**Kick-off: wrist-driven partial-hand prosthesis, right hand, three fingers**

Our fitting clinics keep seeing people who have lost the index, middle and ring finger at the knuckles but keep the thumb, a working wrist and all or part of the little finger. They want to hold a cup, carry shopping and grip a handlebar without charging anything. We will build a prosthesis whose three fingers close when the wearer bends the wrist toward the palm, and open when it straightens. We sell through the clinics, about 200 a year, each fitted to a scan.

Reference wearer:
- Forearm 67 by 45 mm, 74 mm behind the wrist joint; wrist 65 mm wide.
- Residual hand ends about 63 mm ahead of the wrist joint, measured at the middle finger.
- Sound hand: finger spacing 25 mm, middle fingertip 180 mm ahead of the wrist joint.

Targets:
- Mass 235 g. Overall length at most 310 mm with the fingers straight, so the elbow stays free.
- Knuckles travel 90 degrees. Full closing takes at most 45 degrees of wrist movement, and the wearer sets where it begins. The wrist stays free for 35 degrees back and 45 forward.
- 180 N mm at each knuckle over its travel, for no more than 5 N m at the wrist.
- Hold a full, tapered 0.35 kg cup, each finger finding its own place on it. Carry a 5 kg basket on hooked fingers. Hold a bar against a 112 N pull.
- Not break when a fingertip is pushed back with 27 N or sideways with 48 N.
- Outdoor and wet use, -10 to 50 °C, rinsed under a tap.
- Put on and taken off with the other hand alone.

We have milling, a small lathe, powder, resin and filament printing, rubber presses and a sewing bench. Suppliers do injection moulding, die casting, sheet metal, laminating, springs, thermoforming, forging and plating.

---

**What the wrist has to give**

The wrist is the only source of work, so I start there. A finger that bends 90 degrees at the knuckle and about 80 at a second joint must be pulled by something, and that pull has to come out of 45 degrees of wrist movement.

One choice is a stiff linkage from forearm to fingers. It holds the fingers in one fixed ratio, so on a tapered cup the first finger to touch stops the others. The other is a cord over the back of the wrist. It lengthens its path as the hand bends forward, and its pull can be divided. I take the cord.

With the tendon running 6.3 mm from the knuckle pin when straight and 10.8 mm when closed, and about 5 mm from the middle joint, full closing takes 22 mm of tendon. The tendons fan out from the middle of the hand, so the part that pulls them moves 22.9 mm. In 45 degrees (0.785 rad) that needs a lever of at least 29 mm at the wrist. A cord lying close to the skin doesn't reach that. I carry the lace on an arched band, where it passes about 34.5 mm from the axis: 34.5 × 0.698 = 24 mm in 40 degrees.

The lace ends on a bought ratchet reel on the band. Turning its knob takes up lace, which sets the wrist angle at which the fingers begin to close.

**Sharing one pull among three fingers**

Both strands of the lace pull a sheave on the pivot of a balance bar, which rides on a slider on the back of the hand. Equal arms would give the index finger half the pull and the other two a quarter each. With arms of 24 and 12 mm the index tendon hangs on the long one. One cord for middle and ring finger runs round a sheave on the short one. Every finger then gets a third.

If the index finger stays straight while the others close, the bar's ends move 22 mm apart over 36 mm, about 38 degrees before the fanning is counted. The bar may turn 48. The slider has 4 mm to spare at each end for knots and stretch.

Torque is worst with the finger straight. At 5 N m and the lace's longest lever of about 36 mm, the pull is 139 N, or 46 N a finger. I allow a quarter for friction: 46 × 0.75 × 6.3 = 217 N mm, less 16 for the return spring, leaves about 200.

The cords are 0.8 mm braided polyethylene. They turn on bronze sheaves, because sliding on nylon would eat both the pull and the plastic. The guide sheaves carry the cord on an 8 mm circle, ten times its size.

**Fingers that open by themselves**

Each finger has two joints. The outer link is one piece with a slight fixed bend, since a third joint would need its own share of tendon and spring. Links of 38 and 45 mm, or 43 and 51 mm for the middle finger, put the middle fingertip about 178 mm ahead of the wrist.

A stainless torsion spring sits round a hub inside each joint's tongue, so nothing shows on the back of the finger. The knuckle spring gives 16 N mm straight, twice the finger's own weight, and 42 N mm closed. The knuckle tongue is 12 mm wide against 10.8 mm at the middle joint, because it houses a sheave beside the spring. Printed shoulders stop both joints at each end. Pins are 3 mm stainless, pressed into the fork and running in the tongue.

**Holding on to a hand and a forearm**

The shell follows the scan and is open from the wrist round the ball of the thumb, so the hand comes in from the palm side. A closed glove shape would have to be pulled over the thumb.

The cuff is open underneath. Its liner leaves about 46 mm between its lips, so the 45 mm deep forearm goes in edgewise without spreading the cuff. The strap stays threaded, and its end bar gives one hand something to pull.

The wrist hinge stands outside the hand: two stainless links, posts in polymer bushes, and 73 mm clear between the post heads. The band ends in a hollow tail, 30 mm wide, screwed to the back of the cuff. Holding the 112 N bar takes an estimated 250 N of lace, and 250 × 34.5 mm = 8.6 N m. At the front screws the tail is a box about 11.4 mm deep with 2.8 mm walls, which gives roughly 15 MPa. Where it meets the arch, half of that moment goes to each side as twist. A band 20 mm broad would take about 29 MPa there, too much for a pull that comes back daily, and the reel and the skin leave no room for depth. So the band broadens toward the elbow, to 28 mm: 4300 / (0.28 × 28 × 7²) = 11 MPa of shear, as hard on the material as 19 MPa of tension.

**Making 200 a year, each one different**

Shell, cuff and liners change with every wearer, so no hard tool can serve them. I print the shell, cuff, band, covers and finger links in PA12 by powder sintering. That allows hollow links, hooks and undercut pockets, but every hollow needs a way out for powder, and that same way drains rinse water, except in the outer links: there the pad covers the powder hole, and the tendon's anchor pocket drains them. Printed faces that move get about 0.3 mm, and bores that matter are reamed. Cuff and covers are built along the arm, so their wings and hooks bend along the layers; the band is built flat for its tail.

The liners are heat-cured silicone, pressed in moulds printed from the same scan. The grip pads are nitrile rubber. Hinge links are laser-cut from 316 sheet; posts and finger pins are turned from 316. The reel, bushes, dowels, screws, inserts and webbing are bought.

**Putting it together**

Each finger is built aside with its spring wound and parked behind a ledge, where the fork picks up the leg as it slides on. The knuckle mount goes up behind a brow of the shell and takes two screws. For repair the finger comes off with its mount.

The slider enters from inside the shell, through a window that a pad of the liner then fills. The bar is screwed on from above. Hinges, liner, band and cuff follow, then the cords, and the two snap-on covers last. Cords can be replaced by lifting the covers.

**Check against the brief**

- **Fit:** met for the reference wearer; 67.6 by 45.1 mm inside the cuff's liner for the 67 by 45 mm forearm, 73 mm for the 65 mm wrist, about 63 mm of room for the hand; fingertip at 178 mm against 180, knuckles 25 and 26 mm apart across the hand against 25.
- **Mass, 235 g:** missed. I estimate 271 g, 3 g of it for the broad root of the band's tail. The links are already hollow; the shell and cuff groups hold most of the rest. Thinner walls there would weaken what carries the grip, so I ask the buyer: are 36 g more acceptable?
- **Length, 310 mm:** met, about 280 mm.
- **Closing in 45 degrees, adjustable start:** met, but without slack at one end: 40 degrees about the middle of the swing, and about 45 if closing begins 5 degrees forward, the latest start that still gives a full grip.
- **Free wrist:** met only with the lace let out, or set to begin closing 5 degrees forward (5 + 45 = 50): 40 degrees back and 50 forward. With the lace set earlier, the closed fingers stop the wrist soon after their 40 degrees. Would the buyer accept that loss of forward swing? The wearer still can't lean on a flat hand.
- **Knuckle travel and torque:** travel met, 90 degrees. Torque isn't shown yet: about 200 N mm at the straight end, the worst place, stays above 180 only while friction takes less than a third of the pull: (180 + 16) / (46 × 6.3) = 0.68. I have to measure that loss; if it is higher, the sheaves must grow.
- **Cup:** to be tested. An estimated 9 N in all at the three pads, matched by the thumb, needs a friction coefficient of 3.4 / 18 = 0.19.
- **Basket:** to be tested. 49 N over three fingers takes 49/112 of the bar's lace pull, about 110 N or 3.8 N m.
- **Bar, 112 N:** to be tested. 8.6 N m is near the limit of a sound wrist, so nobody holds it for long, and I allow the band its 19 MPa, 0.4 of the material's strength. PA12 softens in heat, so the test includes 50 °C. Only the wearer's wrist limits the force: when it gives way, it turns back and the fingers open. If closing begins 20 degrees back, they are straight 40 - 20 = 20 degrees before the wrist's stop. A lace wound so tight that they stay bent at that stop would hold on regardless, so the instructions forbid it. That alone doesn't close the hazard: a stop on the lace that ends the winding in time isn't in the model yet.
- **27 N back on a fingertip:** to be tested. The drive doesn't hold this on a bent finger; it opens and lands on its stops.
- **48 N sideways:** to be tested. I estimate 32 MPa in the knuckle mount against about 48 MPa strength. It is a load for a rare knock.
- **Wet, -10 to 50 °C, rinsing:** to be tested. The joints are open and the metals are stainless, bronze or brass.
- **One-handed use:** to be tested on wearers.
- **200 a year:** the processes need no hard tools for the fitted pieces, but capacity isn't shown: the machine hours for about 4 a week have to be added up; not costed.

Two habits remain to be cured. With the palm up, the empty fingers may close one after another instead of together; stiffer return springs would help, but cost torque. With the wrist far back, the slack lace can touch the reel's skirt; it needs a guard on the band.

design.py (build123d, millimetres) builds the pieces and their assembly, and ends with product, the parts list, where each made piece names the folder of its shop programs. Its other words: bodies: what moves as one, the first standing still; joins: how the copies of a body hold; joints: a tree, each at 0 in the pose drawn; flexible: thin and springy; stops: copies that meet at the end of a range; couples: gears, screws, belts and cables; springs: their two ends; cables: drawn only; order: each copy with the way it comes from, and how far; show: about six seconds of the product at work; stands: false if it is held, hung or bolted down; in_place: wound, tied or threaded where it sits; carries: the load of its use; yearly: how many are made in a year; spec: the ratings, loads, sizes and flows of such a product; turn: leaves its place by turning; drives: what moves each axis; tools: tool points with their payload. Part 1 of 3:

FILE: design.py
"""Wrist-driven partial-hand prosthesis for a right hand, with index, middle and ring finger.

Hand coordinates: origin on the wrist axis, X toward the fingers, Y toward the thumb, Z out of the back of the hand.
Every hinge turns about its Y axis, and a positive angle bends it toward the palm.
"""
import cmath
import functools
import itertools
import math
from bisect import bisect
from collections import namedtuple

from build123d import *


# ---------------------------------------------------------------- pose
WRIST_HEIGHT, ARM_ROLL, ARM_LEAN, ARM_TWIST = 81.5, 12, 56, 8
WRIST_BACK, WRIST_FORWARD = 40, 50
GRIP_SWING = 20
KNUCKLE_BENT, MIDDLE_BENT = 45, 40
KNUCKLE_TRAVEL, MIDDLE_TRAVEL = 90, 80

# ---------------------------------------------------------------- fingers
Finger = namedtuple("Finger", "name knuckle splay roll pitch inner outer")
INNER_SHORT, INNER_LONG = 38, 43
OUTER_SHORT, OUTER_LONG = 45, 51
FINGERS = [
    Finger("index", (89, 33, 4), -9, -1, -2, INNER_SHORT, OUTER_SHORT),
    Finger("middle", (87, 8, 2), -12, -3, 6, INNER_LONG, OUTER_LONG),
    Finger("ring", (82, -18, -1), -18, 1, 10, INNER_SHORT, OUTER_SHORT),
]
JOINT_R, LINK_W, TONGUE_W = 8, 17.6, 10.8
KNUCKLE_W = 12  # the mount's tongue is the wider one: it houses a sheave beside its spring
GAP = 0.3  # between printed faces that move
LINK_FACET, LINK_FACET_H, LINK_EDGE_R = 2.2, 3.6, 1.2
BELLY_BACK, BELLY_DEPTH = 11, 10  # from the middle joint
KNUCKLE_LIP, MIDDLE_LIP = 8.3, 5  # from the pin to the end of the slot in the back of the link
BEVEL_BACK, BEVEL_ANGLE = 9, 6  # the back of the inner link falls toward the middle joint
DRUM_R, LUG_START = 5.8, 20  # the fork's stop lug runs in a sector of the tongue
STOP_BLEND_R = 2  # the mount's drum blends into its stop, and the lug is rounded to suit
TIP_L, TIP_BEND = 8, 24  # the rounded end and the fixed bend, from the fingertip
# Sections of the outer link: y from and to, z from and to, fullness.
ROOT_SECTION = (-8.5, 8.5, -7.9, 7.9, 3.5)
BEND_SECTION = (-8, 8, -8.2, 7.6, 3)
TIP_SECTION = (-7.3, 7.3, -8.8, 5.4, 2.8)
PIN_D, RUNNING_BORE, PRESS_BORE, LEAD_IN = 3, 3.1, 2.95, 0.3
KNUCKLE_PIN_L, KNUCKLE_PIN_KNURL = 17.4, 2.2  # its bore is reamed right through both cheeks
PIN_HEAD_D, PIN_HEAD_H, PIN_HEAD_R, PIN_HEAD_SINK, PIN_DIMPLE_D, RECESS_D = 7, 1.2, 0.8, 0.8, 1.6, 7.4
MIDDLE_PIN_L, MIDDLE_PIN_KNURL, PIN_CHAMFER = 16.5, 2, 0.3
EAR_BACK, EAR_W, EAR_TOP, EAR_T = 18, 8, 1, 1.4  # the ears of the link pad
EAR_GROOVES, EAR_GROOVE_PITCH, EAR_GROOVE_L, EAR_GROOVE_W, EAR_GROOVE_H, EAR_GROOVE_ANGLE = 4, 1.4, 5, 0.6, 0.2, 30
LINK_PAD_SEAT, PAD_PROUD = 8.8, 0.8
TIP_PAD_L, TIP_PAD_W, TIP_PAD_T, TIP_PAD_BACK, TIP_PAD_SEAT = 18, 9.5, 3.5, 15, 6.2
ANCHOR_AT, ANCHOR_D, ANCHOR_W, ANCHOR_WAY, ANCHOR_MOUTH = (18, -1.5), 5, 5, 1.8, (12.5, 20)  # the bar that the tendon is tied round, in a pocket that is open to the palm
CORE_D, CORE_Z, HOLLOW_ROOT, HOLLOW_TIP, POWDER_HOLE = 7, 1.5, (-6.2, 6.2, -4.6, 5.8, 3), (-5.4, 5.4, -4.6, 3.5, 2.6), 5  # the links are hollow

# Return springs, round a hub in each tongue. They hold a straight finger with twice its weight, and suit the levers, so that one pull bends both joints together.
Spring = namedtuple("Spring", "wire coils pitch wound way")  # wound: degrees from free; way: 1 if its tongue points to the fingertip, else -1
KNUCKLE_SPRING, MIDDLE_SPRING = Spring(0.75, 6, 0.76, 102, 1), Spring(0.65, 6, 0.73, 100, -1)
COIL_R, FIXED_LEG, MOVING_LEG, LEG_ANGLE, LEG_PARKED = 4.6, 7, 10.5, 107, 58
HUB_R, POCKET_R, POCKET_FLOOR, POCKET_STEP, COIL_START, LEG_WINDOW_Y = 3.75, 5.4, -0.1, 0.45, 0.35, 4

# Tendons slide on nothing: each runs over a guide sheave on the shell, round a sheave in the mount, freely through the inner link, and winds on a drum of the outer link.
CORD_D, CORD_WAY, CORD_Y, CORD_SLOPE = 0.8, 2.4, -2.6, 78  # it comes down to the mount's sheave at this slope
Wheel = namedtuple("Wheel", "rim root thick groove")
SMALL_WHEEL, GUIDE_WHEEL = Wheel(7.6, 5.6, 2, 1), Wheel(9.6, 7.2, 2.6, 1.6)  # the guide's groove is wide, since its cord comes in up to 10 degrees askew
SHEAVE_BORE, SHEAVE_SLOT, SHEAVE_GAP = 3.05, 2.4, 0.4
SHEAVE_AT, SHEAVE_ENTRY, AXLE_L = (-7.2, -3.3), 65, 10  # from the knuckle pin; the slope of its way in
WINDING_R, NOSE_AT, NOSE_R = 4.4, (8.5, -2), 3  # the drum, and the nose over which the cord runs to its anchor
CORD_ROOF, CORD_FLOOR, CORD_BRIDGE_L = -3, -8.2, 5  # the slot in the inner link
PAD_GROOVE = 0.7  # the tendon's way in the back of the link pad, when the knuckle is well bent
GUIDE_Z = {"index": 21.5, "middle": 21.5, "ring": 19.5}  # the guide sheaves follow the fall of the cover
GUIDE_SIDE = {"index": 1, "middle": -1, "ring": -1}  # the side along Y from which each pin is reamed and pressed in
GUIDE_SLOT, GUIDE_AXLE_L, GUIDE_ENTRY, HOOD_T, HOOD_EDGE, GUIDE_POST = 3, 8, 45, 1.3, 1.5, 12  # a hood keeps a slack cord in the groove

# knuckle mounts
BASE_FRONT, BASE_BACK, BASE_W, BASE_TOP, BASE_BOTTOM, BASE_R = -10.5, -15.5, 17, 10.5, -16, 4
MOUNT_SCREWS, ROOT_R = [(-4, -12), (4, -12)], 1.8
SEAT_FRONT, SEAT_BACK, SEAT_RIM, FIT, CLOSE_FIT = -11.2, -25, 1.5, 0.25, 0.15
BROW_FRONT, BROW_T, MOUNT_LIFT = -8.5, 3, 2.4  # the top of the base is pushed up behind a brow of the shell

# ---------------------------------------------------------------- hand shell
SHELL_WALL, LINER_T, LINER_GAP, LINER_LIP, LIP_R = 2.2, 1.4, 0.1, 2.5, 0.6
SLICE_X = 40  # the palm and the thumb side follow the wearer's hand
# Slices from the little finger to the thumb: y at SLICE_X, slopes of the slice along x and z, extra front wall, outline (x, z).
HAND = [
    (-44, 0.42, 0.15, 0, [(18, -9), (22, 1), (30, 8), (42, 13), (54, 14), (62, 10), (66, 0), (66, -12), (60, -21), (47, -28), (34, -29), (22, -21)]),
    (-40, 0.42, 0.15, 0, [(16, -9), (20, 1), (29, 9), (41, 14), (53, 15), (62, 11), (66, 0), (65, -12), (59, -22), (46, -29), (32, -30), (20, -22)]),
    (-30, 0.22, 0.08, 3, [(6, -5), (10, 8), (24, 15), (40, 17), (54, 17), (64, 12), (68, 0), (65, -13), (57, -23), (42, -31), (26, -32), (12, -21)]),
    (-15, 0.06, 0, 6, [(-12, -3), (-5, 14), (18, 19), (38, 19), (55, 18), (66, 12), (68, 0), (65, -13), (56, -22), (40, -25), (17, -27), (-4, -21)]),
    (6, 0, 0, 6, [(-18, -2), (-9, 16), (16, 20), (38, 20), (57, 19), (70, 14), (73, 2), (70, -11), (59, -20), (40, -23), (16, -27), (-8, -21)]),
    (24, 0, 0, 5, [(-14, -2), (-6, 14), (18, 19), (40, 20), (58, 20), (71, 16), (74, 4), (72, -9), (61, -19), (42, -24), (17, -29), (-5, -21)]),
    (36, 0, 0, 5, [(-5, -3), (3, 10), (23, 16), (43, 17), (60, 18), (72, 15), (75, 5), (73, -8), (63, -17), (44, -22), (22, -26), (2, -18)]),
    (45, 0, 0, 4, [(9, -3), (15, 6), (31, 11), (47, 13), (61, 14), (70, 11), (74, 3), (71, -6), (62, -13), (47, -16), (30, -17), (15, -13)]),
    (50, 0, 0, 2, [(29, -2), (33, 3), (41, 6), (51, 7), (58, 7), (63, 5), (65, 1), (63, -3), (58, -6), (50, -7), (41, -8), (33, -6)]),
]
SHELL_START, LINER_START, RIM_R = 12, 10, 0.8
# The palm is open from the wrist round the ball of the thumb, so that the hand comes in from the palm side, as into a slipper
PALM_EYE, PALM_LEVELS = (35, 8, 15), (4, -45)
PALM_RIM = [(-5, -27, -27), (12, -24, -27), (24, -17, -27), (32, -4, -25), (42, 9, -22), (53, 20, -21), (58, 34, -19), (54, 45, -12), (42, 49, -6), (28, 48, -11), (14, 43, -16), (-5, 36, -20), (-14, 5, -25)]
HAND_STUDS = [((41, -12, 0), (0, 0, 1)), ((27, 26, 0), (0, 0, 1)), ((42, 24, 0), (0, 0, 1)), ((32, -24, 0), (0, 0, -1)), ((53, 5, 0), (0, 0, -1))]
STUD_D, STUD_HEAD_D, STUD_HEAD_H = 4, 5.4, 1.4
HAND_VENTS, CUFF_VENTS, VENT_PITCH, VENT_GRID, VENT_D = (46, -13, -10), (-83, 0, 20), 8, (2, 3), 3

# balancer on the back of the shell: the lace pulls the bar by a sheave on its pivot, so the slider only guides it
TRACK_Y, DECK_Z, SLIDER_X, CORD_Z = 6, 19.5, 40, 26.3
SLIDER_L, FOOT_W, FOOT_T, NECK_W, RAIL_T, LIP_T, FLOAT = 13, 14, 1.4, 10.6, 4.5, 1.1, 0.25  # the rails also stiffen the back of the shell
WINDOW_DEPTH, PLUG_SINK = 12, 0.8  # the slider goes in from inside the shell, so that the collar stays whole; a pad of the liner fills its window
BAR_T, BAR_W, BAR_SHORT, BAR_LONG, BAR_HUB, BAR_END_R, BAR_END_T, LOOP_AXLE_L = 7, 13, 12, 24, 12, 4.2, 4.4, 6
BAR_SWING, PEG_X, PEG_D, PEG_H = 48, 4.3, 2, 1.4  # a straight finger beside closed ones takes 47 degrees, so the peg never carries the pull
EYE_POST_D, EYE_GROOVE = 6, 1.6  # the index tendon's eye lies round this post
OVER_TRAVEL = 4  # spare stroke beyond the straight and the closed fingers, within which the dial makes up for knots and stretch
FLARE_ANGLE, FLARE_TOP, LOOP_FAN = 20, 2.4, (65, 50)  # the bar's slots open toward the reel above and the guide sheaves below; the sweep of the ring and middle tendon
BAR_SCREW_D, BAR_SCREW_THREAD, BAR_SCREW_HEAD_D, BAR_SCREW_HEAD_H, BAR_FLOAT = 2, 2.5, 6, 1, 0.3  # low-head shoulder screw 3 x 7, M2
HORN_SPAN, HORN_PROUD = 32, 0.6  # the band lands outside this span
COLLAR, COLLAR_W = [(-40, 6), (44, 6), (35, 18), (26, 24.4), (-22, 24.4), (-31, 18)], 10  # y, z; width

# ---------------------------------------------------------------- wrist
WRIST_Y = 2  # the middle of the forearm; widths of band and cuff count from it
BAND_HALF, BAND_T, BAND_SIDE_T, BAND_SPRING = 44.5, 7, 5, 3  # half the width, thickness at the crown and at the legs, start of the arch
BAND_ARCHES = [(-2, 31), (-43.4, 49)]  # x, height
BAND_OUTLINE = [(-3, 50), (-5, 0), (-5, -15), (-18, -15), (-21, 8), (-33, 50)]  # it broadens upward, since the tail twists the arch
BAND_TOE_R, BAND_END_R = 3.5, 8
BAND_SCREW_X, BAND_SCREW_Z, BAND_RECESS_W, BAND_RECESS = -11.5, (1.5, -6.5), 6, 1
HINGE_IN, HINGE_T, HINGE_R, HINGE_BACK, HINGE_MARGIN, HINGE_HOLE = 37.5, 2.5, 5, -15.5, 3.5, 5
HINGE_OUT = HINGE_IN + HINGE_T
BUSH_D, BUSH_BORE, BUSH_L, BUSH_FLANGE_D, BUSH_FLANGE_T, BUSH_SEAT = 6, 5.02, 3.5, 10, 0.5, 5.95  # flanged plain bearing 5 x 6
POST_D, POST_SEAT_D, POST_HEAD_D, POST_HEAD_T, POST_HEAD_CHAMFER, POST_PLAY = 4.96, 5.03, 7.5, 0.8, 0.4, 0.25  # pressed into the hinge link; the play takes up the scatter of the printed widths
WASHER_D, WASHER_BORE, WASHER_T = 9, 3.2, 0.8  # ISO 7093 M3
EAR_IN, EAR_THICK, PIVOT_R, HEEL_Z = HINGE_OUT + POST_PLAY + BUSH_FLANGE_T, 4, 6, -13  # the ears lie outside the hinge links, clear of the skin
EAR_OUT = EAR_IN + EAR_THICK
EAR_ROOTS = {  # sections through which each ear runs into the wall
    -1: [(4, -42.3, -39.2, -8, 4, 2.5), (9, -45, -37.5, -12.5, 6.5, 2.5), (14, -47.3, -35, -17, 8, 2.3), (20, -46, -38, -16, 5, 2.2)],
    1: [(5, 43.2, 46.3, -9, 4, 2.5), (12, 39.5, 47.5, -13.5, 8, 2.5), (20, 39, 48.8, -10, 10, 2.3), (30, 42, 48.5, -4, 7, 2.2)],
}
# The tail is a box beam that lies on the back of the cuff.
TAIL_FRONT, TAIL_NECK, TAIL_BACK, TAIL_W, TAIL_BLEND_R = -12, -30, -74, 30, 6  # the arch blends into its flanks
TAIL_TOP, TAIL_END_TOP, TAIL_KEEL, TAIL_WALL, TAIL_BEVEL = 45.3, 44.6, 29, 2.8, 2
SADDLE_AT, SADDLE_TILT = (-47, 0, 33.9), 5.7  # the face on which it lies, under the front screws; it rises with the cuff
TAIL_SCREW_SPAN, TAIL_SCREW_Y, TAIL_BOSS_D = 23, 8, 10  # the rear pair takes the pull of the grip, the front pair a push on the palm
DIAL_AT, DIAL_TILT = (-13, 0, 36), 24
DIAL_SEAT_D, DIAL_SEAT_H, DIAL_FLOOR = 24, 2.5, -0.5
DIAL_CHIN = [(-3.8, 15), (-3.8, 29.5), (2, 34), (2, 15)]  # cut from under the seat, where the collar of the shell comes
REEL_D, REEL_H, KNOB_D, KNOB_TOP, KNOB_FLUTES = 21, 6.5, 26, 13.5, 8
KNURLS, KNURL_W, KNURL_DEPTH, KNOB_SKIRT, KNOB_TAPER = 48, 0.6, 0.3, 3, 1  # the fine ribs on the skirt of the knob
SPIGOT_D, BAYONET_R, BAYONET_T, BAYONET_ARC, BAYONET_TURN, LACE_Z, PORT_D = 16, 9.6, 1.3, 30, 35, 4.3, 1.8
SET_SCREW_L = 8
LOCK_R, LOCK_Z = 9.4, DIAL_SEAT_H + 0.1 - SET_SCREW_L  # a set screw rises behind one bayonet lug, outside the spool, and seats under the reel's flange

# ---------------------------------------------------------------- cuff and strap
# Sections along the forearm: x, y from and to, z from and to, fullness. Under the strap and on to its end the cuff is a cone, like the forearm.
STRAP_X, STRAP_W, STRAP_T, STRAP_RIB_PITCH, STRAP_RIB_R = -74, 25, 1.3, 2.7, 0.7
STRAP_SECTION, CUFF_APEX = (STRAP_X, -37.5, 37.5, -17.5, 35, 2.3), (326, 0, -5)  # the top and the thumb side follow the wearer's arm
CUFF_FRONT, CUFF_CONE = [(-28, -35, 35, -25, 31, 2.3), (-48, -36, 36, -21, 32, 2.3)], (-58, STRAP_X, -102)
CUFF_WALL, CUFF_LIP, CUFF_TIP_LIP = 2.2, 2, 0.8
CUFF_OPENING = (238, 347)  # degrees round the arm; the wing on the thumb side is short, so that the gap passes the forearm without spreading
CUFF_OUTLINE = [(-53, -30), (-47, 14), (-36, 42), (-98, 42), (-89, 14), (-89, -30)]
CUFF_CORNER_R = 20
SADDLE_FRONT, SADDLE_RIM, SADDLE_RIM_H, SADDLE_T = 4, 1.8, 1.5, 3.6  # from the front screws; its rim locates the tail; its depth over the screw heads
CUFF_STUDS = [*(((-91, 0, 7), (0, y, 7)) for y in (-3, 3)), ((-53, 0, 7), (0, 5, 2)), ((-53, 0, 7), (0, -4, 3)), ((-79, 0, 7), (0, 4, 3)), ((-79, 0, 7), (0, -4, 3))]
WING_STUDS, STUD_SINK = [(-55, 192), (-57, 225), (-82, 225), (-55, 358), (-81, 358)], 1  # x, degrees round the arm; they hold the liner's tips, and are sunk flush for the strap
STRAP_SLOT, STRAP_BAR_D, STRAP_BAR_ANGLES, STRAP_BAR_ARC, STRAP_POST = 3, 2.8, (176, 364), 8, 2.2
STRAP_END, TAB_L, TAB_T, TAB_W, TAB_GRIP = (-46, 22), 4.5, 3.8, 28, 3

# ---------------------------------------------------------------- covers
COVER_WALL, RIB_H, RIB_W, RIB_ROOT, RIB_BORDER, RIB_STEP = 1.4, 1.1, 3.8, 0.7, 0.9, 2.5
# A cover is cut from a body with sections like the cuff's, along its rim as seen from a point (the eye) under the arm.
HAND_COVER = [(8, -42, 49, -33, 33, 3.1), (28, -41, 51, -33, 33, 3.2), (45, -39, 53, -33, 33, 3.2), (60, -37, 55, -32.5, 32.5, 3.1), (72, -34, 56, -31, 31, 3), (80, -27, 55, -27, 27, 3), (87, -14, 51, -20, 20, 3), (92, -5, 45, -13, 13, 3)]
HAND_COVER_EYE = (48, 6, -30)
# Its edge toward the wrist is notched for the dial when the hand is bent back
HAND_COVER_RIM = [(28, 15), (32, 2), (27, -10), (18, -20), (17, -31), (19, -39), (34, -37), (50, -35), (65, -34), (77, -27), (84, -14), (87, 4), (86, 28), (81, 48), (68, 53), (50, 49), (33, 46), (20, 41), (19, 28)]
# The ribs are nested loops. Each guide runs from the little-finger side round to the thumb side; the number is the ribs up to the next guide.
RIB_WAVE_H, RIB_WAVE_L = 0.8, 28  # the loops are rippled across the hand
RIB_GUIDES = [
    ([(0, -49), (48, -46), (88, -46), (106, -15), (100, 20), (86, 46), (66, 70)], 9),
    ([(8, -38), (42, -36), (68, -33), (83, -14), (80, 9), (62, 31), (40, 58)], 4),
    ([(8, -26), (36, -28), (60, -27), (73, -13), (68, 4), (50, 23), (24, 52)], 5),
    ([(6, -9), (26, -13), (42, -15), (52, -9), (49, 1), (33, 15), (8, 38)], 5),
    ([(2, 4), (9, 2), (15, 1), (20, 3), (18, 8), (11, 13), (2, 19)], 0),
]
CUFF_COVER = [(-28, -35, 35, -30, 52, 2.2), (-50, -38, 38, -30, 49, 2.2), (-70, -43, 43, -30, 49, 2.3), (-88, -45, 45, -30, 49, 2.4), (-108, -44, 44, -28, 43, 2.4)]
CUFF_COVER_EYE = (-66, 0, -30)
CUFF_COVER_RIM = [(-33, 0, 51), (-36, -16, 46), (-43, -29, 36), (-52, -36, 24), (-61, -40, 18), (-75, -42, 20), (-90, -42, 25), (-97, -28, 38), (-100, 0, 45)]  # one half
CHEVRON_SLOPE, CHEVRON_PITCH, CHEVRONS, CHEVRON_W = 1.15, 6.8, 18, 3.7  # degrees round the arm for each mm along it; mm along it
HAND_CLIPS = [(31, -21, 22), (50, -21, 22), (33, 40, 19), (52, 40.5, 20)]  # the tops of the sockets
CUFF_CLIPS = [(-64, -24, 33), (-84, -19, 37.5), (-64, 24, 33), (-84, 19, 37.5)]  # the front pair stands wider, so the cover fits one way only
CLIP_T, CLIP_W, CLIP_L, CLIP_BARB, CLIP_LIP, CLIP_SLOPE = 1, 7, 4, 0.85, 1.2, 25  # the barb's back slopes, so that a firm pull takes the cover off
STAY_W, STAY_T, STAY_SINK, STAY_GAP, SOCKET_WALL = 3.2, 1.6, 2.8, 1.2, 1.3  # the stays beside each hook

# ---------------------------------------------------------------- screws
Screw = namedtuple("Screw", "d length clear head sunk key insert_d insert_l")  # ISO 10642, and its heat-set insert
MOUNT_SCREW, TAIL_SCREW = Screw(2.5, 8, 2.9, 5.6, 1.55, 1.5, 3.5, 4), Screw(3, 10, 3.4, 6.72, 1.86, 2, 4, 6)
SCREW_D, SCREW_CLEAR, INSERT_D, INSERT_L = MOUNT_SCREW.d, MOUNT_SCREW.clear, MOUNT_SCREW.insert_d, MOUNT_SCREW.insert_l
BAR_INSERT_D, BAR_INSERT_L = 3, 3  # inserts are drawn at the size of their holes: the knurl stands out and melts in
BAND_SCREW_L, PIVOT_SCREW_D, PIVOT_SCREW_L = 6, 3, 6  # ISO 7380

# ================================================================ places
POSE = Pos(0, 0, WRIST_HEIGHT) * Rot(0, ARM_ROLL, 0) * Rot(ARM_LEAN, 0, 0) * Rot(0, -90, 0) * Rot(-ARM_TWIST, 0, 0)
WRIST = Pos(0, WRIST_Y, 0)
DIAL = Pos(DIAL_AT) * Rot(0, DIAL_TILT, 0)
SLIDER = Pos(SLIDER_X, TRACK_Y, DECK_Z)
BAR = Pos(SLIDER_X, TRACK_Y, CORD_Z)
ACROSS = Rot(-90, 0, 0)  # z along a finger joint's axis
SHEAVE = Pos(SHEAVE_AT[0], CORD_Y, SHEAVE_AT[1]) * ACROSS
KNUCKLE_COIL = Pos(0, (KNUCKLE_W - TONGUE_W) / 2, 0)
LITTLE_FINGER_RIM = Plane((SLICE_X, HAND[1][0], 0), z_dir=(-HAND[1][1], 1, HAND[1][2]))
SHEAVE_R, GUIDE_R = ((wheel.root + CORD_D) / 2 for wheel in (SMALL_WHEEL, GUIDE_WHEEL))  # to the middle of the cord
SHEAVE_ROOM, GUIDE_ROOM = SMALL_WHEEL.rim / 2 + SHEAVE_GAP, GUIDE_WHEEL.rim / 2 + GAP
RAIL_TOP = FLOAT + FOOT_T + GAP + LIP_T
SLIDER_TOP = CORD_Z - BAR_T / 2 - DECK_Z
POST_L = POST_HEAD_T + HINGE_T + BUSH_L + 2 * POST_PLAY
POST_END = HINGE_IN - POST_HEAD_T + POST_L
SADDLE = Pos(SADDLE_AT) * Rot(0, SADDLE_TILT, 0)
TAIL_SCREWS = [(x, y) for x in (0, -TAIL_SCREW_SPAN) for y in (-TAIL_SCREW_Y, TAIL_SCREW_Y)]
TAIL_SEATS = [SADDLE * Pos(x, y, 0) * Rot(180, 0, 0) for x, y in TAIL_SCREWS]  # the screws come from inside the cuff, and the liner covers their heads
UNDER_SADDLE = Pos(0, 0, SADDLE_T)
LOCK_SEAT = DIAL * Rot(0, 0, BAYONET_ARC / 2 - 90) * Pos(LOCK_R, SCREW_D / 2 + 0.05, LOCK_Z) * Rot(180, 0, 0)
SIDES = [Rot(90, 0, 0), Rot(-90, 0, 0)]  # z points out along the wrist axis: little-finger side, thumb side
BAND_SEATS = [Pos(BAND_SCREW_X, 0, z) * side * Pos(0, 0, BAND_HALF - BAND_RECESS) for side in SIDES for z in BAND_SCREW_Z]
MOUNT_SEATS = [Pos(BASE_BACK, y, z) * Rot(0, 90, 0) for y, z in MOUNT_SCREWS]
OVER_INSERT = Pos(0, 0, MOUNT_SCREW.length - INSERT_L)


def tendon_length(link, knuckle, middle):
    """From the sheave to the nose, at these angles of the joints. Each wheel is its centre (x + iz, on the inner link) and its radius, negative on the cord's palm side."""
    def span(a, b):
        run, step = b[0] - a[0], b[1] - a[1]
        return math.sqrt(abs(run) ** 2 - step ** 2), cmath.phase(run) - math.asin(step / abs(run))

    knuckle, middle = math.radians(knuckle), math.radians(middle)
    sheave, drum = (complex(*SHEAVE_AT) * cmath.rect(1, knuckle), SHEAVE_R), (link, WINDING_R + CORD_D / 2)
    nose = (link + complex(*NOSE_AT) * cmath.rect(1, -middle), -NOSE_R - CORD_D / 2)
    wheels = [sheave, drum, nose] if span(drum, nose)[1] > span(sheave, drum)[1] else [sheave, nose]
    spans = [span(a, b) for a, b in zip(wheels, wheels[1:])]
    headings = [knuckle - math.radians(CORD_SLOPE), *(heading for _, heading in spans), -middle]
    return sum(length for length, _ in spans) + sum(radius * (b - a) for (_, radius), a, b in zip(wheels, headings, headings[1:]))


def mount_at(finger):
    return Pos(finger.knuckle) * Rot(0, 0, finger.splay) * Rot(finger.roll, 0, 0) * Rot(0, finger.pitch, 0)


def inner_at(finger):
    return mount_at(finger) * Rot(0, KNUCKLE_BENT, 0)


def middle_at(finger):
    return inner_at(finger) * Pos(finger.inner, 0, 0)


def outer_at(finger):
    return middle_at(finger) * Rot(0, MIDDLE_BENT, 0)


def point_in(place, point):
    return (place * Pos(point)).position


def way_in(place, way):
    return point_in(place, way) - place.position


def cord_in_mount(top):
    """From a height down to the back of the mount's sheave."""
    x, z = SHEAVE_AT[0] - SHEAVE_R * math.sin(math.radians(CORD_SLOPE)), SHEAVE_AT[1] - SHEAVE_R * math.cos(math.radians(CORD_SLOPE))
    return Vector(x - (top - z) / math.tan(math.radians(CORD_SLOPE)), CORD_Y, top), Vector(x, CORD_Y, z)


def bar_end(finger):
    """Where the finger's tendon leaves the balance bar."""
    return point_in(BAR, (0, {"index": BAR_LONG, "middle": SHEAVE_R - BAR_SHORT, "ring": -SHEAVE_R - BAR_SHORT}[finger.name], 0))


def guide_at(finger):
    """The middle of a guide sheave. Both strands lie in its XZ plane: one comes from the bar, the other goes down along -Z to the mount."""
    high, low = (point_in(mount_at(finger), point) for point in cord_in_mount(BASE_TOP))
    up = (high - low).normalized()
    ahead = up.cross(low - bar_end(finger)).cross(up).normalized()
    centre = low - ahead * GUIDE_R
    return Plane(centre + up * (GUIDE_Z[finger.name] - centre.Z) / up.Z, x_dir=ahead, z_dir=up).location


def slider_stroke(knuckle, middle):
    pull = tendon_length(INNER_LONG, KNUCKLE_BENT, MIDDLE_BENT) - tendon_length(INNER_LONG, knuckle, middle)
    spans = [guide_at(finger).position - bar_end(finger) for finger in FINGERS]
    return sum(math.sqrt((math.hypot(span.X, span.Y) + pull) ** 2 - span.Y ** 2) - span.X for span in spans) / len(spans)


STROKE_OPEN, STROKE_CLOSED = round(slider_stroke(0, 0), 1), round(slider_stroke(KNUCKLE_TRAVEL, MIDDLE_TRAVEL), 1)
SLIDER_RANGE = [round(STROKE_OPEN - OVER_TRAVEL, 1), round(STROKE_CLOSED + OVER_TRAVEL, 1)]
TRACK_START = SLIDER_X - SLIDER_RANGE[1] - SLIDER_L / 2
TRACK_END = SLIDER_X - SLIDER_RANGE[0] + SLIDER_L / 2


# ================================================================ curves and bodies
def polar(radius, angle):
    return radius * math.cos(math.radians(angle)), radius * math.sin(math.radians(angle))


def bent(radius, angle):
    """A point of a side view, at an angle from the link's axis toward the palm."""
    return polar(radius, -angle)


def sector(inner, outer, start, end):
    """Part of a ring in a side view, between two angles toward the palm."""
    with BuildSketch() as ring:
        Polygon((0, 0), *(bent(2 * outer, start + (end - start) * k / 4) for k in range(5)), align=None)
        Circle(outer, mode=Mode.INTERSECT)
        Circle(inner, mode=Mode.SUBTRACT)
    return ring.sketch


def side_view(y):
    """The sketch plane of a side view at y; it is extruded toward -Y."""
    return Plane.XZ.offset(-y)


def blend(rows, steps, count):
    """Rows at even steps, on smooth curves that pass through the given rows and don't overshoot them."""
    rates = [[(v - u) / h for u, v in zip(a, b)] for a, b, h in zip(rows, rows[1:], steps)]
    slopes = [rates[0], *([2 * p * q / (p + q) if p * q > 0 else 0 for p, q in zip(a, b)] for a, b in zip(rates, rates[1:])), rates[-1]]
    out = []
    for i in range(count):
        s, k = i * sum(steps) / (count - 1), 0
        while k < len(steps) - 1 and s > steps[k]:
            s, k = s - steps[k], k + 1
        t, h = s / steps[k], steps[k]
        out.append([(1 + 2 * t) * (1 - t) ** 2 * a + t * (1 - t) ** 2 * h * p + t * t * (3 - 2 * t) * b + t * t * (t - 1) * h * q
                    for a, b, p, q in zip(rows[k], rows[k + 1], slopes[k], slopes[k + 1])])
    return out


def even(rows, count):
    return blend(rows, [math.hypot(b[0] - a[0], max(abs(v - u) for u, v in zip(a[1:5], b[1:5]))) for a, b in zip(rows, rows[1:])], count)


def hoop(points):
    return Edge.make_spline(list(points), periodic=True, parameters=list(range(len(points) + 1)))


def on_oval(row, angle, out=0.0):
    """A point of the section (x, y0, y1, z0, z1, fullness); the angle runs from +Y over +Z."""
    x, y0, y1, z0, z1, full = row
    c, s = polar(1, angle)
    r = (abs(c) ** full + abs(s) ** full) ** (-1 / full)
    return Vector(x, (y0 + y1) / 2 + ((y1 - y0) / 2 + out) * r * c, (z0 + z1) / 2 + ((z1 - z0) / 2 + out) * r * s)


def nose(row, depth, keep=0.0):
    """Sections that round off an end over depth, from its tip inward; keep is the share of the width left at the tip."""
    x, y0, y1, z0, z1, full = row
    z = (z0 + z1) / 2
    return [(x + depth * c, *(y * (keep + (1 - keep) * s) for y in (y0, y1)), z + (z0 - z) * s, z + (z1 - z) * s, full)
            for c, s in (polar(1, angle) for angle in (5, 15, 30, 45, 60, 75))]


def body(rows, depth=0.0, count=14):
    """A smooth solid along X through the sections, or the room that lies depth under its skin."""
    rows, sections = even(rows, count), []
    for k, row in enumerate(rows):
        a, b = rows[max(k - 1, 0)], rows[min(k + 1, count - 1)]
        sunk = [row[i] + depth * math.hypot(1, (b[i] - a[i]) / (b[0] - a[0])) * (1 if i % 2 else -1) for i in range(1, 5)]
        sections.append(Wire([hoop([on_oval((row[0], *sunk, row[5]), 270 + 22.5 * i) for i in range(16)])]))
    return Solid.make_loft(sections)


@functools.cache
def hand_body(depth):
    """The outside of the hand shell, or the room that lies depth under it."""
    rows = [(*row[:4], *(v for point in row[4] for v in point)) for row in HAND]
    rows = blend(rows, [math.hypot(b[0] - a[0], 0.6 * max(abs(v - u) for u, v in zip(a[4:], b[4:]))) for a, b in zip(rows, rows[1:])], 17)
    rings = [[Vector(x, row[0] + row[1] * (x - SLICE_X) - row[2] * z, z) for x, z in zip(row[4::2], row[5::2])] for row in rows]
    rings = [[Vector(curve.Value(k / 2)) for k in range(2 * len(ring))] for ring in rings for curve in [hoop(ring).geom_adaptor()]]
    slices = []
    for k, (row, ring) in enumerate(zip(rows, rings)):
        across = Vector(-row[1], 1, row[2]).normalized()
        along = [ring[(i + 1) % len(ring)] - ring[i - 1] for i in range(len(ring))]
        normals = [way.cross(b - a).normalized() for way, a, b in zip(along, rings[max(k - 1, 0)], rings[min(k + 1, len(rings) - 1)])]
        shift = -depth * sum(normal.dot(across) for normal in normals) / len(ring) if k > len(rings) / 2 else 0
        back, front, points = min(row[4::2]), max(row[4::2]), []
        for point, way, normal in zip(ring, along, normals):
            outward = way.cross(across).normalized()
            thicker = Vector(1, row[1], 0) * row[3] * ((point.X - back) / (front - back)) ** 2 * bool(depth)
            points.append(point - thicker + across * shift - outward * (depth + shift * normal.dot(across)) / normal.dot(outward))
        slices.append(Wire([hoop(points)]))
    return Solid.make_loft(slices)


def cone_scale(x):
    return (CUFF_APEX[0] - x) / (CUFF_APEX[0] - STRAP_X)


@functools.cache
def cuff_body(depth):
    _, y0, y1, z0, z1, full = STRAP_SECTION
    cone = [(x, y0 * cone_scale(x), y1 * cone_scale(x), *(CUFF_APEX[2] + (z - CUFF_APEX[2]) * cone_scale(x) for z in (z0, z1)), full) for x in CUFF_CONE]
    return body(CUFF_FRONT + cone, depth)


def along_cone(outline, start, end):
    """An outline (y, z) at the middle of the strap, drawn out along the cuff's cone from start to end of it."""
    wire = Plane.YZ.offset(STRAP_X) * outline.face().outer_wire()
    return Solid.make_loft([wire.scale(cone_scale(STRAP_X + x), about=CUFF_APEX) for x in (start, end)], ruled=True)


def skin_planes(solid, rays):
    """Planes that touch the solid where the rays leave it."""
    hits = [max(solid.find_intersection_points(Axis(start, way)), key=lambda hit: hit[0].dot(Vector(way))) for start, way in rays]
    return [Plane(point, z_dir=normal) for point, normal in hits]


def turned(outline):
    """A solid of revolution about Z from its outline (radius, z)."""
    with BuildPart() as part:
        with BuildSketch(Plane.XZ):
            Polygon(*outline, align=None)
        revolve(axis=Axis.Z)
    return part.part


def bore(diameter, start, end):
    """A hole along Z with a lead-in at both mouths."""
    r = diameter / 2
    return turned([(0, start - 0.5), (r + LEAD_IN + 0.5, start - 0.5), (r, start + LEAD_IN), (r, end - LEAD_IN), (r + LEAD_IN + 0.5, end + 0.5), (0, end + 0.5)])


def cross_bore(diameter, y0, y1):
    return Rot(-90, 0, 0) * bore(diameter, y0, y1)


def countersunk_hole(screw, above, depth):
    """Room for a countersunk screw whose head ends at z = 0."""
    r, clear = screw.head / 2, screw.clear / 2
    return turned([(0, above), (r, above), (r, 0), (clear, clear - r), (clear, -depth), (0, -depth)])


def insert_hole(screw=MOUNT_SCREW):
    r, depth = screw.insert_d / 2, screw.insert_l + 0.4 * screw.d - 0.2
    return turned([(0, 0), (r + LEAD_IN, 0), (r, -LEAD_IN), (r, -depth), (0, -depth)])


def make_sheave(wheel=SMALL_WHEEL):
    """About Z, from its middle plane."""
    with BuildPart() as sheave:
        with BuildSketch(Plane.XZ):
            with Locations((SHEAVE_BORE / 2, 0)):
                Rectangle((wheel.rim - SHEAVE_BORE) / 2, wheel.thick, align=(Align.MIN, Align.CENTER))
            with Locations((wheel.root / 2, 0)):
                SlotOverall(wheel.rim, wheel.groove, align=(Align.MIN, Align.CENTER), mode=Mode.SUBTRACT)
        revolve(axis=Axis.Z)
    return sheave.part


def make_guide_sheave():
    return make_sheave(GUIDE_WHEEL)


# ================================================================ finger joints
def leg_way(spring, angle):
    """The room of a spring's moving leg, in a side view; the leg presses on its upper edge."""
    with BuildSketch() as way:
        with Locations(Pos(bent(COIL_R + spring.wire / 2, angle - 90)) * Rot(0, 0, -angle)):
            Rectangle(MOVING_LEG + 2, 4, align=(Align.MIN, Align.MAX))
    return way.sketch


def stop_sector(inner, outer, end, corner_r):
    """A stop lug, or its room, in a side view; the inner corner at its bent end may be rounded."""
    with BuildSketch() as outline:
        add(sector(inner, outer, LUG_START, end))
        if corner_r:
            fillet(outline.vertices().sort_by_distance(bent(inner, end))[0], corner_r)
    return outline.sketch


def tongue_rooms(width, travel, spring, blend_r=0):
    """What is cut from a tongue whose link lies toward -X: stop sector, spring pocket and bore.
    The spring is wound up and its leg dropped behind a ledge, just short of the straight finger; there the fork picks it up as it slides on."""
    stop, side, shift = 90 + travel / 2, width / 2, (width - TONGUE_W) / 2
    with BuildPart() as rooms:
        with BuildSketch(side_view(side + GAP)):
            Circle(POCKET_R)
            add(sector(HUB_R + 1, JOINT_R, LUG_START, stop))
            Circle(HUB_R, mode=Mode.SUBTRACT)
            with Locations((0, COIL_R + spring.wire / 2)):
                Rectangle(FIXED_LEG + 0.5, 1.1, align=(Align.MAX, Align.MAX))
        extrude(amount=side + GAP - POCKET_FLOOR - shift)
        with BuildSketch(side_view(POCKET_FLOOR + shift + POCKET_STEP)):  # the floor rises with the first coil, where the web is most loaded
            add([sector(1, JOINT_R, 90, stop), sector(1, DRUM_R, stop, 210)])
        extrude(amount=POCKET_STEP, mode=Mode.SUBTRACT)
        with BuildSketch(Plane.XZ):
            add(stop_sector(DRUM_R, 14, stop, blend_r))
        extrude(amount=LINK_W / 2, both=True)
        with BuildSketch(side_view(side + GAP)):
            add(leg_way(spring, LEG_PARKED))
            Circle(HUB_R + 1, mode=Mode.SUBTRACT)
        extrude(amount=side + GAP - LEG_WINDOW_Y - shift)
        add(ACROSS * turned([(HUB_R + 0.2, side - LEAD_IN - 0.2), (HUB_R + 0.2, side + 0.2), (HUB_R - LEAD_IN - 0.2, side + 0.2)]))
    return [rooms.part, cross_bore(RUNNING_BORE, -side, side)]


def fork_rooms(width, travel, flexed, lip, spring, blend_r=0):
    """What is cut from a fork whose link lies toward +X: the slot round its stop lug, and the groove for the spring's leg."""
    side, shift = width / 2 + GAP, (width - TONGUE_W) / 2
    with BuildPart() as rooms:
        with BuildSketch(Plane.XZ):
            Circle(JOINT_R + GAP)
            Polygon((lip, 0), (lip, 12), (-12, 12), (-12, -14), bent(20, 90 - travel / 2), (0, 0), align=None)
            add(stop_sector(DRUM_R + GAP, JOINT_R + 1, 90 - travel / 2, blend_r), mode=Mode.SUBTRACT)
        extrude(amount=side, both=True)
        with BuildSketch(side_view(side)):
            add(leg_way(spring, LEG_ANGLE - flexed))
        extrude(amount=side - LEG_WINDOW_Y - shift)
    return rooms.part


def base_outline(margin, below=0.0, above=0.0):
    with BuildSketch() as outline:
        with Locations((0, (BASE_TOP + above + BASE_BOTTOM - below) / 2)):
            RectangleRounded(BASE_W + 2 * margin, BASE_TOP + above - BASE_BOTTOM + below + 2 * margin, BASE_R + margin)
    return outline.sketch


def sheave_room():
    """The sheave goes in from the palm side. The cord comes down a groove in the back of the base, and sweeps the palm side as the finger bends."""
    room, (x, z) = SHEAVE_ROOM, SHEAVE_AT
    top, low = (Vector(point.X + CORD_WAY / 2, point.Z) for point in cord_in_mount(BASE_TOP + 1))
    with BuildPart() as rooms:
        with BuildSketch(side_view(CORD_Y)):
            with Locations(Pos(x, z) * Rot(0, 0, -SHEAVE_ENTRY)), Locations((-room, 0)):
                SlotOverall(2 * JOINT_R + room, 2 * room, align=(Align.MIN, Align.CENTER))
            Polygon(low, top, (BASE_BACK - 1, top.Y), (BASE_BACK - 1, JOINT_R / 3), (BASE_BACK + 1, JOINT_R / 3), (x - room + 0.1, z), (BASE_FRONT, -JOINT_R - 1), (0, -JOINT_R - 1), align=None)
            add(sector(SHEAVE_R - z - CORD_D - 0.3, DRUM_R + 1, LUG_START + 10, 90 + KNUCKLE_TRAVEL / 2))
        extrude(amount=SHEAVE_SLOT / 2, both=True)
    return [rooms.part, Pos(x, 0, z) * cross_bore(PRESS_BORE, -KNUCKLE_W / 2, KNUCKLE_W / 2)]


def make_knuckle_mount():
    with BuildPart() as mount:
        with BuildSketch(Plane.XZ):
            Circle(JOINT_R)
            Rectangle(-BASE_FRONT + 1, 2 * JOINT_R, align=(Align.MAX, Align.CENTER))
        extrude(amount=KNUCKLE_W / 2, both=True)
        chamfer(mount.edges().filter_by(lambda e: abs(e.center().Y) > 1 and e.center().X > BASE_FRONT), 0.5)
        with BuildSketch():  # root fillets of the tongue
            with Locations((BASE_FRONT, 0)):
                Rectangle(ROOT_R, KNUCKLE_W + 2 * ROOT_R, align=(Align.MIN, Align.CENTER))
            with Locations((BASE_FRONT + ROOT_R, 0)), GridLocations(0, KNUCKLE_W + 2 * ROOT_R, 1, 2):
                Circle(ROOT_R, mode=Mode.SUBTRACT)
        extrude(amount=JOINT_R - 0.5, both=True)
        add(tongue_rooms(KNUCKLE_W, KNUCKLE_TRAVEL, KNUCKLE_SPRING, STOP_BLEND_R), mode=Mode.SUBTRACT)
        with BuildPart():
            with BuildSketch(Plane.YZ.offset(BASE_BACK)):
                add(base_outline(0))
            plate = extrude(amount=BASE_FRONT - BASE_BACK)
            chamfer(plate.edges().filter_by(Axis.X, reverse=True), 0.5)
        add(sheave_room(), mode=Mode.SUBTRACT)
        add([seat * OVER_INSERT * countersunk_hole(MOUNT_SCREW, 1.2, 5) for seat in MOUNT_SEATS], mode=Mode.SUBTRACT)
    return mount.part


def link_pad_core():
    """The waist of the inner link that the pad clips round, from the middle joint."""
    half = LINK_W / 2 - EAR_T
    with BuildPart() as core:
        with BuildSketch(Plane.YZ.offset(-EAR_BACK)) as section:
            with Locations((0, -LINK_PAD_SEAT)):
                Rectangle(2 * half, 2 * JOINT_R, align=(Align.CENTER, Align.MIN))
            chamfer(section.vertices().group_by(Axis.Y)[0], 2.2)
        extrude(amount=EAR_W, both=True)
    return core.part


def link_pad_body(margin):
    with BuildPart() as pad:
        with BuildSketch(Plane.XZ) as side:
            with Locations((-EAR_BACK, EAR_TOP + margin)):
                Rectangle(EAR_W + 2 * margin, EAR_TOP + BELLY_DEPTH + PAD_PROUD / 2 + 12 * margin, align=(Align.CENTER, Align.MAX))
            fillet(side.vertices().group_by(Axis.Y)[-1], EAR_W / 2 - 0.5 + margin)
        extrude(amount=LINK_W / 2 + 0.1 + 10 * margin, both=True)
        chamfer(pad.edges().filter_by(Axis.X).group_by(Axis.Z)[0], LINK_FACET)
        add(link_pad_core(), mode=Mode.SUBTRACT)
    return pad.part


def make_link_pad():
    with BuildPart() as pad:
        add(link_pad_body(0))
        fillet(pad.edges().filter_by(Axis.Y).group_by(Axis.Z)[0], 1)
        for y in (EAR_GROOVE_H - LINK_W / 2 - 0.1, LINK_W / 2 + 0.1):
            with BuildSketch(side_view(y)):
                with Locations((-EAR_BACK, EAR_TOP - EAR_W / 2 - 0.5)), GridLocations(0, EAR_GROOVE_PITCH, 1, EAR_GROOVES):
                    SlotOverall(EAR_GROOVE_L, EAR_GROOVE_W, rotation=EAR_GROOVE_ANGLE)
            extrude(amount=EAR_GROOVE_H, mode=Mode.SUBTRACT)
        with BuildSketch(Plane.YZ.offset(-EAR_BACK)):
            with Locations((CORD_Y, -LINK_PAD_SEAT)):
                SlotOverall(CORD_WAY, 2 * PAD_GROOVE)
        extrude(amount=EAR_W, both=True, mode=Mode.SUBTRACT)
    return pad.part

def make_inner_link(length):
    middle, side, slot, knuckle_slot = Pos(length, 0, 0), LINK_W / 2, TONGUE_W / 2 + GAP, KNUCKLE_W / 2 + GAP
    with BuildPart() as link:
        with BuildSketch(Plane.XZ):
            with BuildLine():
                belly = (length - BELLY_BACK, -BELLY_DEPTH)
                back = Line((0, JOINT_R), (length, JOINT_R))
                TangentArc(back @ 1, (length, -JOINT_R), tangent=(1, 0))
                TangentArc(back @ 0, (0, -JOINT_R), tangent=(-1, 0))
                Spline((0, -JOINT_R), belly, (length, -JOINT_R), tangents=[(1, 0), (1, 0)])
            make_face()
        extrude(amount=side, both=True)
        for end in (0, -1):
            flank = link.faces().sort_by(Axis.Y)[end]
            chamfer(flank.edges(), LINK_FACET_H, LINK_FACET, reference=flank)
        fillet(link.edges().filter_by(lambda e: abs((e @ 0).Y - (e @ 1).Y) < 0.01), LINK_EDGE_R)
        add(fork_rooms(KNUCKLE_W, KNUCKLE_TRAVEL, KNUCKLE_BENT, KNUCKLE_LIP, KNUCKLE_SPRING, STOP_BLEND_R), mode=Mode.SUBTRACT)
        add(middle * fork_rooms(TONGUE_W, MIDDLE_TRAVEL, MIDDLE_BENT, MIDDLE_LIP, MIDDLE_SPRING).mirror(Plane.YZ), mode=Mode.SUBTRACT)
        split(bisect_by=Plane((length - BEVEL_BACK, 0, JOINT_R), z_dir=way_in(Rot(0, BEVEL_ANGLE, 0), (0, 0, -1))))
        with BuildSketch(Plane.XZ):  # clears the outer link's shoulders at full bend
            with Locations((length, 0)):
                add(sector(JOINT_R + 0.05, 16, 80, 90 + MIDDLE_TRAVEL / 2))
        extrude(amount=side, both=True, mode=Mode.SUBTRACT)
        add(middle * link_pad_body(0.1), mode=Mode.SUBTRACT)
        with BuildSketch(side_view(CORD_Y)):  # the tendon spans the link freely, in a slot that is open to the palm but for one bridge
            with Locations((0, CORD_ROOF)):
                Rectangle(length, BELLY_DEPTH, align=(Align.MIN, Align.MAX))
            with Locations((0, 0), (length, 0)):
                Circle(JOINT_R + 2 * GAP)
            with Locations((length - BELLY_BACK, CORD_FLOOR)):
                Rectangle(CORD_BRIDGE_L, BELLY_DEPTH, align=(Align.CENTER, Align.MAX), mode=Mode.SUBTRACT)
        extrude(amount=CORD_WAY / 2, both=True, mode=Mode.SUBTRACT)
        with BuildSketch(Plane.YZ):  # the hollow is open to both slots, so it drains
            with Locations((0, CORE_Z)):
                Circle(CORE_D / 2)
        extrude(amount=length, mode=Mode.SUBTRACT)
        add([cross_bore(PRESS_BORE, -side, -knuckle_slot), cross_bore(PRESS_BORE, knuckle_slot, side)], mode=Mode.SUBTRACT)
        with BuildSketch(side_view(PIN_HEAD_SINK - side)):
            with Locations((length, 0)):
                Circle(RECESS_D / 2)
        extrude(amount=2, mode=Mode.SUBTRACT)
        add([middle * cross_bore(PRESS_BORE, PIN_HEAD_SINK - side, -slot), middle * cross_bore(PRESS_BORE, slot, side)], mode=Mode.SUBTRACT)
    return link.part


def winding_room():
    """The tendon unwinds from the drum as the joint bends. It lies still on the nose, from where it runs to its anchor."""
    with BuildPart() as room:
        with BuildSketch(side_view(CORD_Y)):
            throat = NOSE_AT[0] - NOSE_R + 0.5
            Polygon((0, 0), bent(12, 180 - LUG_START - 5), (-12, -12), (throat, -12), (throat, 0), align=None)
            with Locations(NOSE_AT):
                add(sector(NOSE_R - 1, NOSE_R + ANCHOR_WAY, -200, -35))
            with Locations((NOSE_AT[0], NOSE_AT[1] + NOSE_R + ANCHOR_WAY)):
                Rectangle(ANCHOR_MOUTH[0] + 1 - NOSE_AT[0], NOSE_R, align=(Align.MIN, Align.MAX))
            Circle(WINDING_R, mode=Mode.SUBTRACT)
            with Locations(NOSE_AT):
                Circle(NOSE_R, mode=Mode.SUBTRACT)
        extrude(amount=CORD_WAY / 2, both=True)
    return room.part


def anchor_room():
    """The tendon takes two round turns on a bar and is hitched to itself, so that the knot carries only a sixth of the pull; it is tied from the palm side."""
    (first, last), top = ANCHOR_MOUTH, ANCHOR_AT[1] + ANCHOR_D / 2 + ANCHOR_WAY
    with BuildPart() as room:
        with BuildSketch(side_view(CORD_Y)):
            Polygon((first, top), (first, -12), (last, -12), (last, ANCHOR_AT[1]), (ANCHOR_AT[0], top), align=None)
            with Locations(ANCHOR_AT):
                Circle(ANCHOR_D / 2 + ANCHOR_WAY)
                Circle(ANCHOR_D / 2, mode=Mode.SUBTRACT)
        extrude(amount=ANCHOR_W / 2, both=True)
    return room.part


def make_outer_link(length):
    root, tip = (0, *ROOT_SECTION), (length - TIP_L, *TIP_SECTION)
    rows = [*nose(root, 0.1 - JOINT_R, keep=0.5), root, (10, *ROOT_SECTION), (length - TIP_BEND, *BEND_SECTION), tip, *reversed(nose(tip, TIP_L))]
    with BuildPart() as link:
        add(body(rows, count=28))
        for y in (-TONGUE_W / 2, LINK_W):  # room for the cheeks of the fork
            with BuildSketch(side_view(y)):
                Circle(JOINT_R + GAP)
                Polygon((4.5, 0), (4.5, 12), (-12, 12), (-12, -12), bent(16, 90 - MIDDLE_TRAVEL / 2 - 2), (0, 0), align=None)
            extrude(amount=LINK_W - TONGUE_W / 2, mode=Mode.SUBTRACT)
        add([room.mirror(Plane.YZ) for room in tongue_rooms(TONGUE_W, MIDDLE_TRAVEL, MIDDLE_SPRING)], mode=Mode.SUBTRACT)
        with BuildSketch(Plane.XY.offset(-TIP_PAD_SEAT)):
            with Locations((length - TIP_PAD_BACK, 0)):
                SlotOverall(TIP_PAD_L + 0.2, TIP_PAD_W + 0.2)
        extrude(amount=-5, mode=Mode.SUBTRACT)
        add(body([(ANCHOR_AT[0] + ANCHOR_D / 2 + 0.8, *HOLLOW_ROOT), (length - TIP_L, *HOLLOW_TIP)], count=3), mode=Mode.SUBTRACT)
        with Locations((length - TIP_PAD_BACK, 0, 0)):
            Cylinder(POWDER_HOLE / 2, JOINT_R, align=(Align.CENTER, Align.CENTER, Align.MAX), mode=Mode.SUBTRACT)
        add([winding_room(), anchor_room()], mode=Mode.SUBTRACT)
    return link.part


def make_fingertip_pad():
    with BuildPart() as pad:
        with BuildSketch():
            SlotOverall(TIP_PAD_L, TIP_PAD_W)
        extrude(amount=-TIP_PAD_T)
        fillet(pad.edges().group_by(Axis.Z)[0], TIP_PAD_T / 2)
    return pad.part


def make_middle_pin():
    """Along Z from the underside of its head; pressed through both cheeks, with a straight knurl under the head."""
    r, head = PIN_D / 2, PIN_HEAD_D / 2  # the knurl's teeth are rolled on the lathe and not drawn
    with BuildPart() as pin:
        with BuildSketch(Plane.XZ) as outline:
            Polygon((0, -PIN_HEAD_H + PIN_DIMPLE_D / 2), (PIN_DIMPLE_D / 2, -PIN_HEAD_H), (head, -PIN_HEAD_H), (head, 0), (r, 0),
                    (r, MIDDLE_PIN_L - PIN_CHAMFER), (r - PIN_CHAMFER, MIDDLE_PIN_L), (0, MIDDLE_PIN_L), align=None)
            fillet(outline.vertices().group_by(Axis.X)[-1].sort_by(Axis.Y)[0], PIN_HEAD_R)
        revolve(axis=Axis.Z)
    return pin.part


def make_knuckle_pin():
    """Pressed into nylon; the end at z = 0 goes in last, and has a straight knurl against creep."""
    return make_dowel(PIN_D, KNUCKLE_PIN_L)  # the knurl's teeth are rolled on the lathe and not drawn


def spring_path(spring):
    """Fixed leg, coils about Y and moving leg, as the spring sits in its tongue."""
    plane = Plane((0, COIL_START, 0), x_dir=(0, 0, 1), z_dir=(0, 1, 0))
    coil = plane * Edge.make_helix(spring.pitch, spring.pitch * (spring.coils + LEG_ANGLE / 360), COIL_R, lefthand=spring.way < 0)
    x, z = bent(MOVING_LEG, LEG_ANGLE)
    return [Edge.make_line(coil @ 0 - Vector(spring.way * FIXED_LEG, 0, 0), coil @ 0), coil, Edge.make_line(coil @ 1, coil @ 1 + Vector(spring.way * x, 0, z))]


def make_return_spring(spring):
    fixed, coil, moving = spring_path(spring)
    turns = [coil.trim(k / spring.coils, (k + 1) / spring.coils) for k in range(spring.coils)]
    with BuildPart() as wire:
        with BuildSketch(Plane(fixed @ 0, z_dir=fixed % 0)):
            Circle(spring.wire / 2)
        sweep(path=Wire([fixed, *turns, moving]))
    return wire.part


# ================================================================ hand
def guide_housing(finger):
    """A post with a round head, which carries a guide sheave over the edge of the shell."""
    r = GUIDE_ROOM + HOOD_T
    with BuildPart() as housing:
        with BuildSketch(Plane.XZ):
            Circle(r)
            Rectangle(2 * r, GUIDE_POST, align=(Align.CENTER, Align.MAX))
        extrude(amount=GUIDE_AXLE_L / 2, both=True)
        chamfer(housing.faces().filter_by(Plane.XZ).edges().filter_by(lambda e: e.center().Z > 1 - GUIDE_POST), HOOD_EDGE)
        with BuildSketch(Plane.XZ):  # the hood and the floor end bluntly
            hood = polar(GUIDE_ROOM - 0.5, GUIDE_ENTRY)
            with Locations((hood[0], -hood[1])):
                Rectangle(2 * r, 2 * r, align=(Align.MAX, Align.MIN))
        extrude(amount=GUIDE_SLOT / 2, both=True, mode=Mode.SUBTRACT)
    return guide_at(finger) * housing.part


def guide_rooms(finger):
    """The sheave goes in from behind and above; the cord leaves down a hole that it doesn't touch."""
    with BuildPart() as rooms:
        with BuildSketch(Plane.XZ):
            with Locations(Rot(0, 0, 180 - GUIDE_ENTRY)), Locations((-GUIDE_ROOM, 0)):
                SlotOverall(4 * GUIDE_ROOM, 2 * GUIDE_ROOM, align=(Align.MIN, Align.CENTER))
            with Locations((GUIDE_R, 0)):
                Rectangle(CORD_WAY, GUIDE_POST, align=(Align.CENTER, Align.MAX))
        extrude(amount=GUIDE_SLOT / 2, both=True)
    return [guide_at(finger) * room for room in (rooms.part, cross_bore(PRESS_BORE, -GUIDE_AXLE_L / 2, GUIDE_AXLE_L / 2))]


def palm_opening(margin):
    """Cuts the palm nearly square to its wall; the liner's opening is smaller by about margin, so that its edge pads the shell's."""
    rim = [seen_from(PALM_EYE, point, PALM_RIM[0][2]) for point in PALM_RIM]
    inward = [Vector(0, 0, 1).cross(rim[(k + 1) % len(rim)] - rim[k - 1]).normalized() for k in range(len(rim))]
    rim = [point + way * margin * ((point - Vector(PALM_EYE)).length / (PALM_EYE[2] - point.Z)) ** 2 * 0.8 for point, way in zip(rim, inward)]
    return Solid.make_loft([Wire([hoop([seen_from(PALM_EYE, point, z) for point in rim])]) for z in PALM_LEVELS], ruled=True)


def vents(start):
    """A grid of holes from a point inside the arm out through the nearer wall, top or bottom."""
    with BuildPart() as holes:
        with BuildSketch(Plane(start)):
            with GridLocations(VENT_PITCH, VENT_PITCH, *VENT_GRID):
                Circle(VENT_D / 2)
        extrude(amount=math.copysign(25, start[2]))
    return holes.part


def clip_places(clips):
    """The barbs point outward."""
    return [Pos(x, y, z) * Rot(0, 0, math.copysign(90, y)) for x, y, z in clips]


STAY_PITCH = CLIP_W + STAY_T + 2 * STAY_GAP


def clip_block(height):
    with BuildPart() as block:
        with BuildSketch():
            RectangleRounded(STAY_W + 2 * (CLOSE_FIT + SOCKET_WALL), STAY_PITCH + STAY_T + 2 * (GAP + SOCKET_WALL), 1)
        extrude(amount=-height)
    return block.part


def clip_socket():
    """Slot, lead-in and window for a clip whose barb points to +X, and the pockets that locate its stays."""
    face, back, floor, slope = CLIP_T / 2 + CLOSE_FIT, -STAY_W / 2 - CLOSE_FIT, -CLIP_L - GAP, math.tan(math.radians(CLIP_SLOPE))
    with BuildPart() as socket:
        with BuildSketch(Plane.XZ):
            Polygon((back, 0), (back, floor), (4, floor), (4, -CLIP_LIP - CLIP_BARB * slope), (face + CLIP_BARB, -CLIP_LIP - CLIP_BARB * slope), (face, -CLIP_LIP), (face, -LEAD_IN), (face + LEAD_IN, 0), align=None)
        extrude(amount=CLIP_W / 2 + STAY_GAP - GAP, both=True)
        with BuildSketch():
            with GridLocations(0, STAY_PITCH, 1, 2):
                Rectangle(STAY_W + 2 * CLOSE_FIT, STAY_T + 2 * GAP)
        extrude(amount=-STAY_SINK)
    return socket.part


def clip(height):
    """A springy hook, which only holds the cover down, between two stays, which stand in pockets and take every push from the side."""
    half, slope = CLIP_T / 2, math.tan(math.radians(CLIP_SLOPE))
    root = -CLIP_LIP + CLOSE_FIT * slope - 0.1
    catch = root - CLIP_BARB * slope
    with BuildPart() as hook:
        with BuildSketch():
            with GridLocations(0, STAY_PITCH, 1, 2):
                Rectangle(STAY_W, STAY_T)
        extrude(amount=GAP - STAY_SINK)
        chamfer(hook.edges().group_by(Axis.Z)[0], LEAD_IN)
        with BuildSketch():  # their shoulders rest on the socket
            with GridLocations(0, STAY_PITCH + SOCKET_WALL, 1, 2):
                Rectangle(STAY_W + 2 * SOCKET_WALL, STAY_T + SOCKET_WALL)
        extrude(amount=height)
        with BuildSketch(Plane.XZ):
            Polygon((-half, height), (-half, -CLIP_L), (half, -CLIP_L), (half + CLIP_BARB, catch - 0.4), (half + CLIP_BARB, catch), (half, root), (half, height), align=None)
        extrude(amount=CLIP_W / 2, both=True)
    return hook.part
